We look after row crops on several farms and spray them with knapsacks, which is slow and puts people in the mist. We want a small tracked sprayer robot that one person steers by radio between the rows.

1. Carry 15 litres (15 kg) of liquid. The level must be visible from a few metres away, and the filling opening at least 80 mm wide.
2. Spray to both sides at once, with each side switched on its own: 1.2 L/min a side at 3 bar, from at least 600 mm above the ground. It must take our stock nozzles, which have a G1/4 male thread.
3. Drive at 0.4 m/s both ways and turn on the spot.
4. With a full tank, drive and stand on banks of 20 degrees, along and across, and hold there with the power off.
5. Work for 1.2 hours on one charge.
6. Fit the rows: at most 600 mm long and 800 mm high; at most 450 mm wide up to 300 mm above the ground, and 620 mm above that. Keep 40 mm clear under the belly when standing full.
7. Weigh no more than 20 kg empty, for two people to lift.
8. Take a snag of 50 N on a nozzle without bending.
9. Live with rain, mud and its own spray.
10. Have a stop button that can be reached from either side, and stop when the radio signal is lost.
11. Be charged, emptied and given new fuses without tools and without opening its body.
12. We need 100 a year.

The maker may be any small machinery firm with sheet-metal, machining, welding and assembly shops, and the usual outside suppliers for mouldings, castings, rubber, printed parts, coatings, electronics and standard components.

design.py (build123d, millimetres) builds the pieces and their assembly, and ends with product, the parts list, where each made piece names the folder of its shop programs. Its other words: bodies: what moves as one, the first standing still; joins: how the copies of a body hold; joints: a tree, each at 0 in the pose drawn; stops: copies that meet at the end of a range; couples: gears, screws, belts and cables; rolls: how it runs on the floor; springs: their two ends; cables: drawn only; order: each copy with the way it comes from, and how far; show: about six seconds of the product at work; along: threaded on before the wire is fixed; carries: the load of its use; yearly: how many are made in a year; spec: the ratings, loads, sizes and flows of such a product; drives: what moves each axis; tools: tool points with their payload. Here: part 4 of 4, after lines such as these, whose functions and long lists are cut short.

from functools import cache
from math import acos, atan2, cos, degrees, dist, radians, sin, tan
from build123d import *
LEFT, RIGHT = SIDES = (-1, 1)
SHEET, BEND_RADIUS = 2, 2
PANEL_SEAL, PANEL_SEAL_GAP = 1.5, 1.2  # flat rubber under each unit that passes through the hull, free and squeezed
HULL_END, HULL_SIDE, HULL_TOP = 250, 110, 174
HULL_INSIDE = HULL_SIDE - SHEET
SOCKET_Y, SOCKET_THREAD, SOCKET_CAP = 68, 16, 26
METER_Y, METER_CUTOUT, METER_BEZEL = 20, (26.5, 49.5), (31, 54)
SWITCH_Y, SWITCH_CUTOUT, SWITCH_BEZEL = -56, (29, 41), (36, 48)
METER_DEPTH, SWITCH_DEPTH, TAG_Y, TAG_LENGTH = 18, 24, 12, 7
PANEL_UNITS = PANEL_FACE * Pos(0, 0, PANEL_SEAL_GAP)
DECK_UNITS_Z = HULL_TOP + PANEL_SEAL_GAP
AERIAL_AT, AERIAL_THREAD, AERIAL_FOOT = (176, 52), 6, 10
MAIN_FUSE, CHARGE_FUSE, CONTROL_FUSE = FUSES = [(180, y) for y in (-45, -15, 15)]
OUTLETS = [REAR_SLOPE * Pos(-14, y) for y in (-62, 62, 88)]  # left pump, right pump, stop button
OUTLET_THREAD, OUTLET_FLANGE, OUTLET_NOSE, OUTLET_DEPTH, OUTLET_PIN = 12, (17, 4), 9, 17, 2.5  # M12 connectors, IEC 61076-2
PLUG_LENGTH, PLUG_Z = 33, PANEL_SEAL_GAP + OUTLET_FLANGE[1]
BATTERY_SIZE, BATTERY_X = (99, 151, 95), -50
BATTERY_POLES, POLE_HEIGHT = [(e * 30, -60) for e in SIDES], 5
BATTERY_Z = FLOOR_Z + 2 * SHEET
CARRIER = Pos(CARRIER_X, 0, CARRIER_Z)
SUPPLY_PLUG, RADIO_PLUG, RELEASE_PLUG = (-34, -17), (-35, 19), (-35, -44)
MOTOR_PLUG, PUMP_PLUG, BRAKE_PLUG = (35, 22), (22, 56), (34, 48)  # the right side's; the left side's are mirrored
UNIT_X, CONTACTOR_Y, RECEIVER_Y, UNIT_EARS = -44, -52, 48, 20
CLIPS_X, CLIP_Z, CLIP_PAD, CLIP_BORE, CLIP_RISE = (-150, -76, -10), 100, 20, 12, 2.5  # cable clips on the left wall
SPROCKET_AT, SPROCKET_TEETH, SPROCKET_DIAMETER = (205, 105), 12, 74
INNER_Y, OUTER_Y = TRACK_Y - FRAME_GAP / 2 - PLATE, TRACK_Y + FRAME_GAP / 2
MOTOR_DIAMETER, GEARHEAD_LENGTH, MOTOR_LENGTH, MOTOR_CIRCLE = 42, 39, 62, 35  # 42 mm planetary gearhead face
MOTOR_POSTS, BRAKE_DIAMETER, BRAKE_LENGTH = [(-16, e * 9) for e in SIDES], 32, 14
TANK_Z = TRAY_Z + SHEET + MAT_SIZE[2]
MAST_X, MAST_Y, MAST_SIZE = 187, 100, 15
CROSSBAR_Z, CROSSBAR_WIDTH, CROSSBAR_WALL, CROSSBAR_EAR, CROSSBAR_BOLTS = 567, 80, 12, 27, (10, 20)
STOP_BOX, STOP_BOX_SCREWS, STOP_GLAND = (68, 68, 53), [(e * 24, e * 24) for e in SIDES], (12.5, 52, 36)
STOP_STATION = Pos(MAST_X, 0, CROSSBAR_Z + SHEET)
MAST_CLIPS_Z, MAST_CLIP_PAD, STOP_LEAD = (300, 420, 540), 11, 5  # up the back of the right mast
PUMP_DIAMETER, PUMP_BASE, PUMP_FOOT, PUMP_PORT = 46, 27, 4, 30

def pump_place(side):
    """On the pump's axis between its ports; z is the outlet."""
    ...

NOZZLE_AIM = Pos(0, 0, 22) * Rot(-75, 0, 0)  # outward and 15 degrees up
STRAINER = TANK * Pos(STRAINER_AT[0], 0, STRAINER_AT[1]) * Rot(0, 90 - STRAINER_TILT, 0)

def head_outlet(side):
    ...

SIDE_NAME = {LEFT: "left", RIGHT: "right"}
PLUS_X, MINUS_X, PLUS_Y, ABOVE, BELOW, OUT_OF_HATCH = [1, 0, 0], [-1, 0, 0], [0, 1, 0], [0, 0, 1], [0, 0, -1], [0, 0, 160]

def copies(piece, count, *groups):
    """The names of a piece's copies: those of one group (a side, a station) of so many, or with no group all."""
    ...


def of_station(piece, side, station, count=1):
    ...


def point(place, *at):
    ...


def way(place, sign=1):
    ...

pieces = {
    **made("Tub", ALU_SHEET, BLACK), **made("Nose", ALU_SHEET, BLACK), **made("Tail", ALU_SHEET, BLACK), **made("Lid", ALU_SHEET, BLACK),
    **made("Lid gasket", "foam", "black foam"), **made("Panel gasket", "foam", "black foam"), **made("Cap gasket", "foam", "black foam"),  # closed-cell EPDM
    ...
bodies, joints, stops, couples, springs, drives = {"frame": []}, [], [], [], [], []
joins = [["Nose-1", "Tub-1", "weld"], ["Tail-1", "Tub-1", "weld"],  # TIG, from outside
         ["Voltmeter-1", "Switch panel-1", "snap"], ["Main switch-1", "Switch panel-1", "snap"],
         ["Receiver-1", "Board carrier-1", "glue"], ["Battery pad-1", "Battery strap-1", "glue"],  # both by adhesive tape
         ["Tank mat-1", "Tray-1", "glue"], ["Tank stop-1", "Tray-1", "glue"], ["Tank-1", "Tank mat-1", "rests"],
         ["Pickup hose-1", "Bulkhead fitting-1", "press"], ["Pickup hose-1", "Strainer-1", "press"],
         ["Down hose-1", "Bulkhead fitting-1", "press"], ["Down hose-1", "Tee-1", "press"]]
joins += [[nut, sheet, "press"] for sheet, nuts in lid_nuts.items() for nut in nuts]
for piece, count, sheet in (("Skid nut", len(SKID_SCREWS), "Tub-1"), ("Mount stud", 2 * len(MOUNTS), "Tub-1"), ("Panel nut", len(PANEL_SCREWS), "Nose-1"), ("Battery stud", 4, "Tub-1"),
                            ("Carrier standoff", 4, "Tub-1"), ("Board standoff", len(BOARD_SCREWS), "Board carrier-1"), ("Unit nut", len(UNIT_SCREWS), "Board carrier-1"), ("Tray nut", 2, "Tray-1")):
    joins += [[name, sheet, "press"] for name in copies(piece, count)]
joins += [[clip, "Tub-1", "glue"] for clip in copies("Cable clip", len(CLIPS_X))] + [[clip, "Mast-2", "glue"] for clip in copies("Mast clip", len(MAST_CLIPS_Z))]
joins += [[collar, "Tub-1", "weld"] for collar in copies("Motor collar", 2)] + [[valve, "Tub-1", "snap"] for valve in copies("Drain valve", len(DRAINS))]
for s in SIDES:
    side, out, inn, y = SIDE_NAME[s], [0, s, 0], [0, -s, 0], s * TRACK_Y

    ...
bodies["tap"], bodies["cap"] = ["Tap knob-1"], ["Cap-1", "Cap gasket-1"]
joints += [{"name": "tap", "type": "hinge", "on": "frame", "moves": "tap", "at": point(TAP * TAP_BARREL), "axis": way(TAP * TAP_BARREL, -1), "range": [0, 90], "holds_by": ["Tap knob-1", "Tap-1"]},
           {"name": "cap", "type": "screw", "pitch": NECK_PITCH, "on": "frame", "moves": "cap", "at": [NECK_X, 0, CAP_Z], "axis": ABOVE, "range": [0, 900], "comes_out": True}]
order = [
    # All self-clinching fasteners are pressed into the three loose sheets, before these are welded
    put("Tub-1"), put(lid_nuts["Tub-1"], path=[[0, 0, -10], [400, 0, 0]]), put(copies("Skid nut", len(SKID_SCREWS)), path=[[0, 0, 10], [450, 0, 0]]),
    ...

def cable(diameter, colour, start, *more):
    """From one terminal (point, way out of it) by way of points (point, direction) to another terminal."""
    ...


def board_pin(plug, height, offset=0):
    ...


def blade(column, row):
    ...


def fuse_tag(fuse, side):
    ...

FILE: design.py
def outlet_pin(outlet, side):
    return point(outlet, 0, side * OUTLET_PIN, PANEL_SEAL_GAP - OUTLET_DEPTH), way(outlet, -1)


def plug_end(outlet, offset=0):
    return point(outlet, offset, 0, PLUG_Z + PLUG_LENGTH), way(outlet)


def clipped(row, column, sense):
    """A lead's way through the cable clips, toward +x (1) or -x (-1)."""
    return [([x, CLIP_RISE + CLIP_BORE / 2 - HULL_INSIDE + 2.4 * column, CLIP_Z + 2.4 * row], [sense, 0, 0]) for x in CLIPS_X[::sense]]


def panel_tag(y, depth):
    return point(PANEL_UNITS, 0, y, -depth), way(PANEL_UNITS, -1)


minus_pole, plus_pole = ([BATTERY_X + x, y, BATTERY_Z + BATTERY_SIZE[2] + POLE_HEIGHT] for x, y in BATTERY_POLES)
fuse_in, fuse_out, charge_in, charge_out, control_in, control_out = (fuse_tag(fuse, s) for fuse in FUSES for s in SIDES)
contact_in, contact_out, coil_minus, coil_plus = (blade(e, s) for s in SIDES for e in SIDES)
switch_out, switch_in = (panel_tag(SWITCH_Y + s * TAG_Y, SWITCH_DEPTH + TAG_LENGTH) for s in SIDES)
meter_plus, meter_minus = (panel_tag(METER_Y + s * TAG_Y, METER_DEPTH + TAG_LENGTH) for s in SIDES)
socket_minus, socket_plus = (panel_tag(SOCKET_Y + s * 3.5, 20) for s in SIDES)
stop_in, stop_out = (outlet_pin(OUTLETS[2], s) for s in SIDES)
mast_back = MAST_X + MAST_SIZE / 2 + CLIP_RISE + STOP_LEAD / 2
POWER, MOTOR_LEAD, SIGNAL, CORE = 4, 3.4, 2, 1.3  # 4, 2.5, 0.75 and 0.2 mm2
cables = [
    cable(POWER, "red", (plus_pole, [1, 0, 0.3]), ([60, -54, 156], [1, 0, -0.1]), fuse_in),
    cable(POWER, "red", fuse_out, ([110, -42, 132], [-1, -0.2, -0.2]), ([50, -88, 126], [-1, -0.5, -0.3]), *clipped(1, 1, -1), ([-190, -62, 108], [-0.7, 1, 0.3]), switch_in),
    cable(POWER, "red", switch_out, *clipped(1, -1, 1), ([32, -82, 116], [1, 1, 0.3]), contact_in),
    cable(POWER, "red", contact_out, ([80, -40, 120], [0.6, 1, 0]), board_pin(SUPPLY_PLUG, 15, 3.6)),
    cable(POWER, "black", (minus_pole, [0.4, -1, 0.3]), ([-40, -85, 152], PLUS_X), ([70, -55, 134], [1, 0.7, -0.4]), board_pin(SUPPLY_PLUG, 15, -3.6)),
    cable(MOTOR_LEAD, "red", contact_in, ([60, -30, 142], [0.7, 1, 0.2]), ([120, 9, 146], PLUS_X), control_in),
    cable(SIGNAL, "yellow", control_out, ([164, 36, 141], PLUS_Y), ([182, 78, 138], [1, 0.6, 0]), stop_in),
    cable(SIGNAL, "yellow", stop_out, ([180, 88, 132], [-1, -0.3, 0]), ([110, 30, 124], [-1, -1.2, 0]), ([74, -30, 120], [-0.5, -1, -0.2]), coil_plus),
    cable(SIGNAL, "yellow", coil_plus, ([76, -46, 109], PLUS_X), board_pin(RELEASE_PLUG, 7)),
    cable(STOP_LEAD, "black", plug_end(OUTLETS[2]), *[([mast_back, MAST_Y, z], ABOVE) for z in (*MAST_CLIPS_Z, CROSSBAR_Z + 18)],
          (point(STOP_STATION, STOP_GLAND[0], MAST_Y - 20, STOP_GLAND[2]), [0, -1, 0]), (point(STOP_STATION, *STOP_GLAND), PLUS_Y)),
    cable(SIGNAL, "black", coil_minus, ([5, -30, 158], [-1, 0, 0.2]), ([-50, -40, 160], [-1, -0.3, 0]), (minus_pole, [1, 1, 0.4])),
    cable(SIGNAL, "red", control_out, ([70, 16, 120], [-1, 0, -0.2]), ([22, -14, 110], [0, -1, 0]), ([22, -72, 98], [-0.3, -1, 0]), *clipped(-1, -1, -1), ([-200, -45, 96], PLUS_Y), meter_plus),
    cable(SIGNAL, "black", meter_minus, ([-208, 48, 127], PLUS_Y), socket_minus),
    cable(MOTOR_LEAD, "red", fuse_out, ([164, -30, 145], PLUS_Y), charge_in),
    cable(MOTOR_LEAD, "red", charge_out, ([70, -6, 112], [-1, 0, -0.2]), ([28, -30, 104], [0, -1, -0.3]), ([16, -72, 92], [-0.3, -1, 0]), *clipped(-1, 1, -1), ([-190, -40, 96], PLUS_Y), ([-196, 30, 104], PLUS_Y), socket_plus),
    cable(MOTOR_LEAD, "black", socket_minus, ([-175, 30, 128], [1, -1, 0.2]), ([-115, -45, 158], [1, -0.7, 0.1]), (minus_pole, [-1, 0.3, 0.3])),
    *[cable(CORE, colour, (point(CARRIER, UNIT_X + 16, RECEIVER_Y + 2.5 * k, SHEET + 18), ABOVE), ([84, 35 + 2.5 * k, 98], [1, -1.4, 0]), board_pin(RADIO_PLUG, 7, 2.5 * k))
      for k, colour in enumerate(("black", "red", "white", "yellow", "blue"), -2)],
    cable(SIGNAL, "black", (point(CARRIER, UNIT_X - 15, RECEIVER_Y, SHEET + 15), ABOVE), ([110, 50, 148], PLUS_X), ([165, 52, 152], PLUS_X), ([*AERIAL_AT, DECK_UNITS_Z - 10], BELOW)),
]
for s in SIDES:
    motor_end, pump_outlet = INNER_Y - GEARHEAD_LENGTH - MOTOR_LENGTH, OUTLETS[s > 0]
    for e, colour, (post_x, post_z) in zip(SIDES, ("black", "red"), MOTOR_POSTS):
        cables += [
            cable(MOTOR_LEAD, colour, board_pin((MOTOR_PLUG[0], s * MOTOR_PLUG[1]), 10, s * e * 2.5),
                  ([SPROCKET_AT[0] + post_x - 1, s * (motor_end - TAG_LENGTH / 2), SPROCKET_AT[1] + post_z], MINUS_X)),
            cable(CORE, colour, board_pin((BRAKE_PLUG[0] + 1.25 * e, s * BRAKE_PLUG[1]), 7), ([161 + e, s * 28, 118 + e], [0, -s, 0]),
                  ([SPROCKET_AT[0] - BRAKE_DIAMETER / 2, s * (motor_end - BRAKE_LENGTH + 4), SPROCKET_AT[1] + e], MINUS_X)),
            cable(SIGNAL, colour, board_pin((PUMP_PLUG[0] + 2 * e, s * PUMP_PLUG[1]), 9), ([176, s * 62 + e * OUTLET_PIN, 130], [1, 0, 0.5]), outlet_pin(pump_outlet, e)),
            cable(SIGNAL, "#601818" if e > 0 else colour, plug_end(pump_outlet, 1.4 * e), ([239 + 2 * e, s * 84, 208], [0, s, -0.4]), ([217 + 2 * e, s * 122, 188], [-0.3, s, 0]),
                  (point(pump_place(s), 62 + 4 * e, 0, 0.5 - PUMP_DIAMETER / 2), way(pump_place(s), -1)))]


def spraying(sprocket, pump, seconds):
    return {"move": {f"{name} {joint}": angle for name in SIDE_NAME.values() for joint, angle in (("sprocket", sprocket), ("pump", pump))}, "seconds": seconds}


suction = [{"of": "water", "bar": 0, "in": point(STRAINER, 0, 0, -12), "out": point(pump_place(s), 0, 0, -10), "bore": 5} for s in SIDES]  # from the vented tank
delivery = [{"of": "water", "bar": 3, "in": point(pump_place(s), 0, 0, 10), "out": point(head_outlet(s) * NOZZLE_AIM, 0, 0, 22), "bore": 5} for s in SIDES]

product = {
    "name": "Tracked sprayer robot", "yearly": 100,
    "pieces": pieces, "bodies": bodies, "joins": joins, "joints": joints, "stops": stops, "couples": couples, "springs": springs, "drives": drives, "order": order,
    # Rails:
    #   12.8 V, 23 A at rated load, 35 A peak: battery, 30 A fuse, main switch, contactor, 4 mm2 leads, XT60 plug of the controller board
    #   14.4 V, 4 A for charging: charge socket, 5 A fuse, main fuse, battery, on 2.5 mm2 leads
    #   12.8 V, 0.2 A: from the main switch through a 3 A fuse to the voltmeter, and through the stop button to the contactor's coil and the gate of the brakes' switch, on 0.75 mm2 leads
    #   5 V, 0.2 A: the board's regulator, for the microcontroller and, by the five-core lead, the receiver; the aerial's coax ends on the receiver
    # Each track motor, 9 A rated and 15 A peak: its own H-bridge of 35 A switches, a shunt and its amplifier, an XT30 plug and two 2.5 mm2 leads.
    # The microcontroller holds its current to 15 A, which is 10 N m, and switches it off after 2 s over 12 A or 20 s over 9 A. The three fuses guard the leads.
    # Each brake, 0.5 A: an XH plug and two 0.2 mm2 leads; one self-resetting 2 A fuse and one low-side switch serve both. It is released only while driving; without current it holds 6.9 N m at the sprocket.
    # Each pump, 2 A: its own self-resetting 4 A fuse and low-side switch, a VH plug, an M12 socket in the tail and two 0.75 mm2 leads with a drip loop; its pressure switch lies in that circuit.
    # Its bypass holds 3 bar and takes back the 0.4 L/min that the nozzle doesn't pass.
    # Stop button: normally closed, on a two-core lead down the right mast to its own M12 socket; it cuts tracks and pumps and sets the brakes. There are no encoders or fans.
    "cables": cables,
    "rolls": {"along": MINUS_X, "wheels": [[f"{SIDE_NAME[s]} middle wheel", *of_station("Road wheel", s, 1)] for s in SIDES], "driven_by": "left middle wheel"},
    "tools": [{"on": "Tank-1", "at": [-20, 0, TANK_Z + 95], "payload_kg": 15}],
    "carries": [{"on": ["Tank mat-1"], "newtons": 165}],
    "show": [{"move": {"cap": 900}, "seconds": 0.8}, {"move": {"cap": 0}, "seconds": 0.7}, spraying(720, 2160, 2.5), spraying(0, 4320, 2.5)],
    "spec": {"size": [2 * HULL_END, None, None], "grams": 17500,  # the mass is an estimate
             "volts": 12.8, "watts": 220, "run_hours": 1.2, "flows": suction + delivery,
             "mates": [[name, "G1/4"] for name in copies("Nozzle head", 2)],
             "loads": [{"joint": f"{name} sprocket", "newton_metres": 10} for name in SIDE_NAME.values()] + [{"in": name, "bar": 4.1} for name in copies("Nozzle head", 2)]},
}
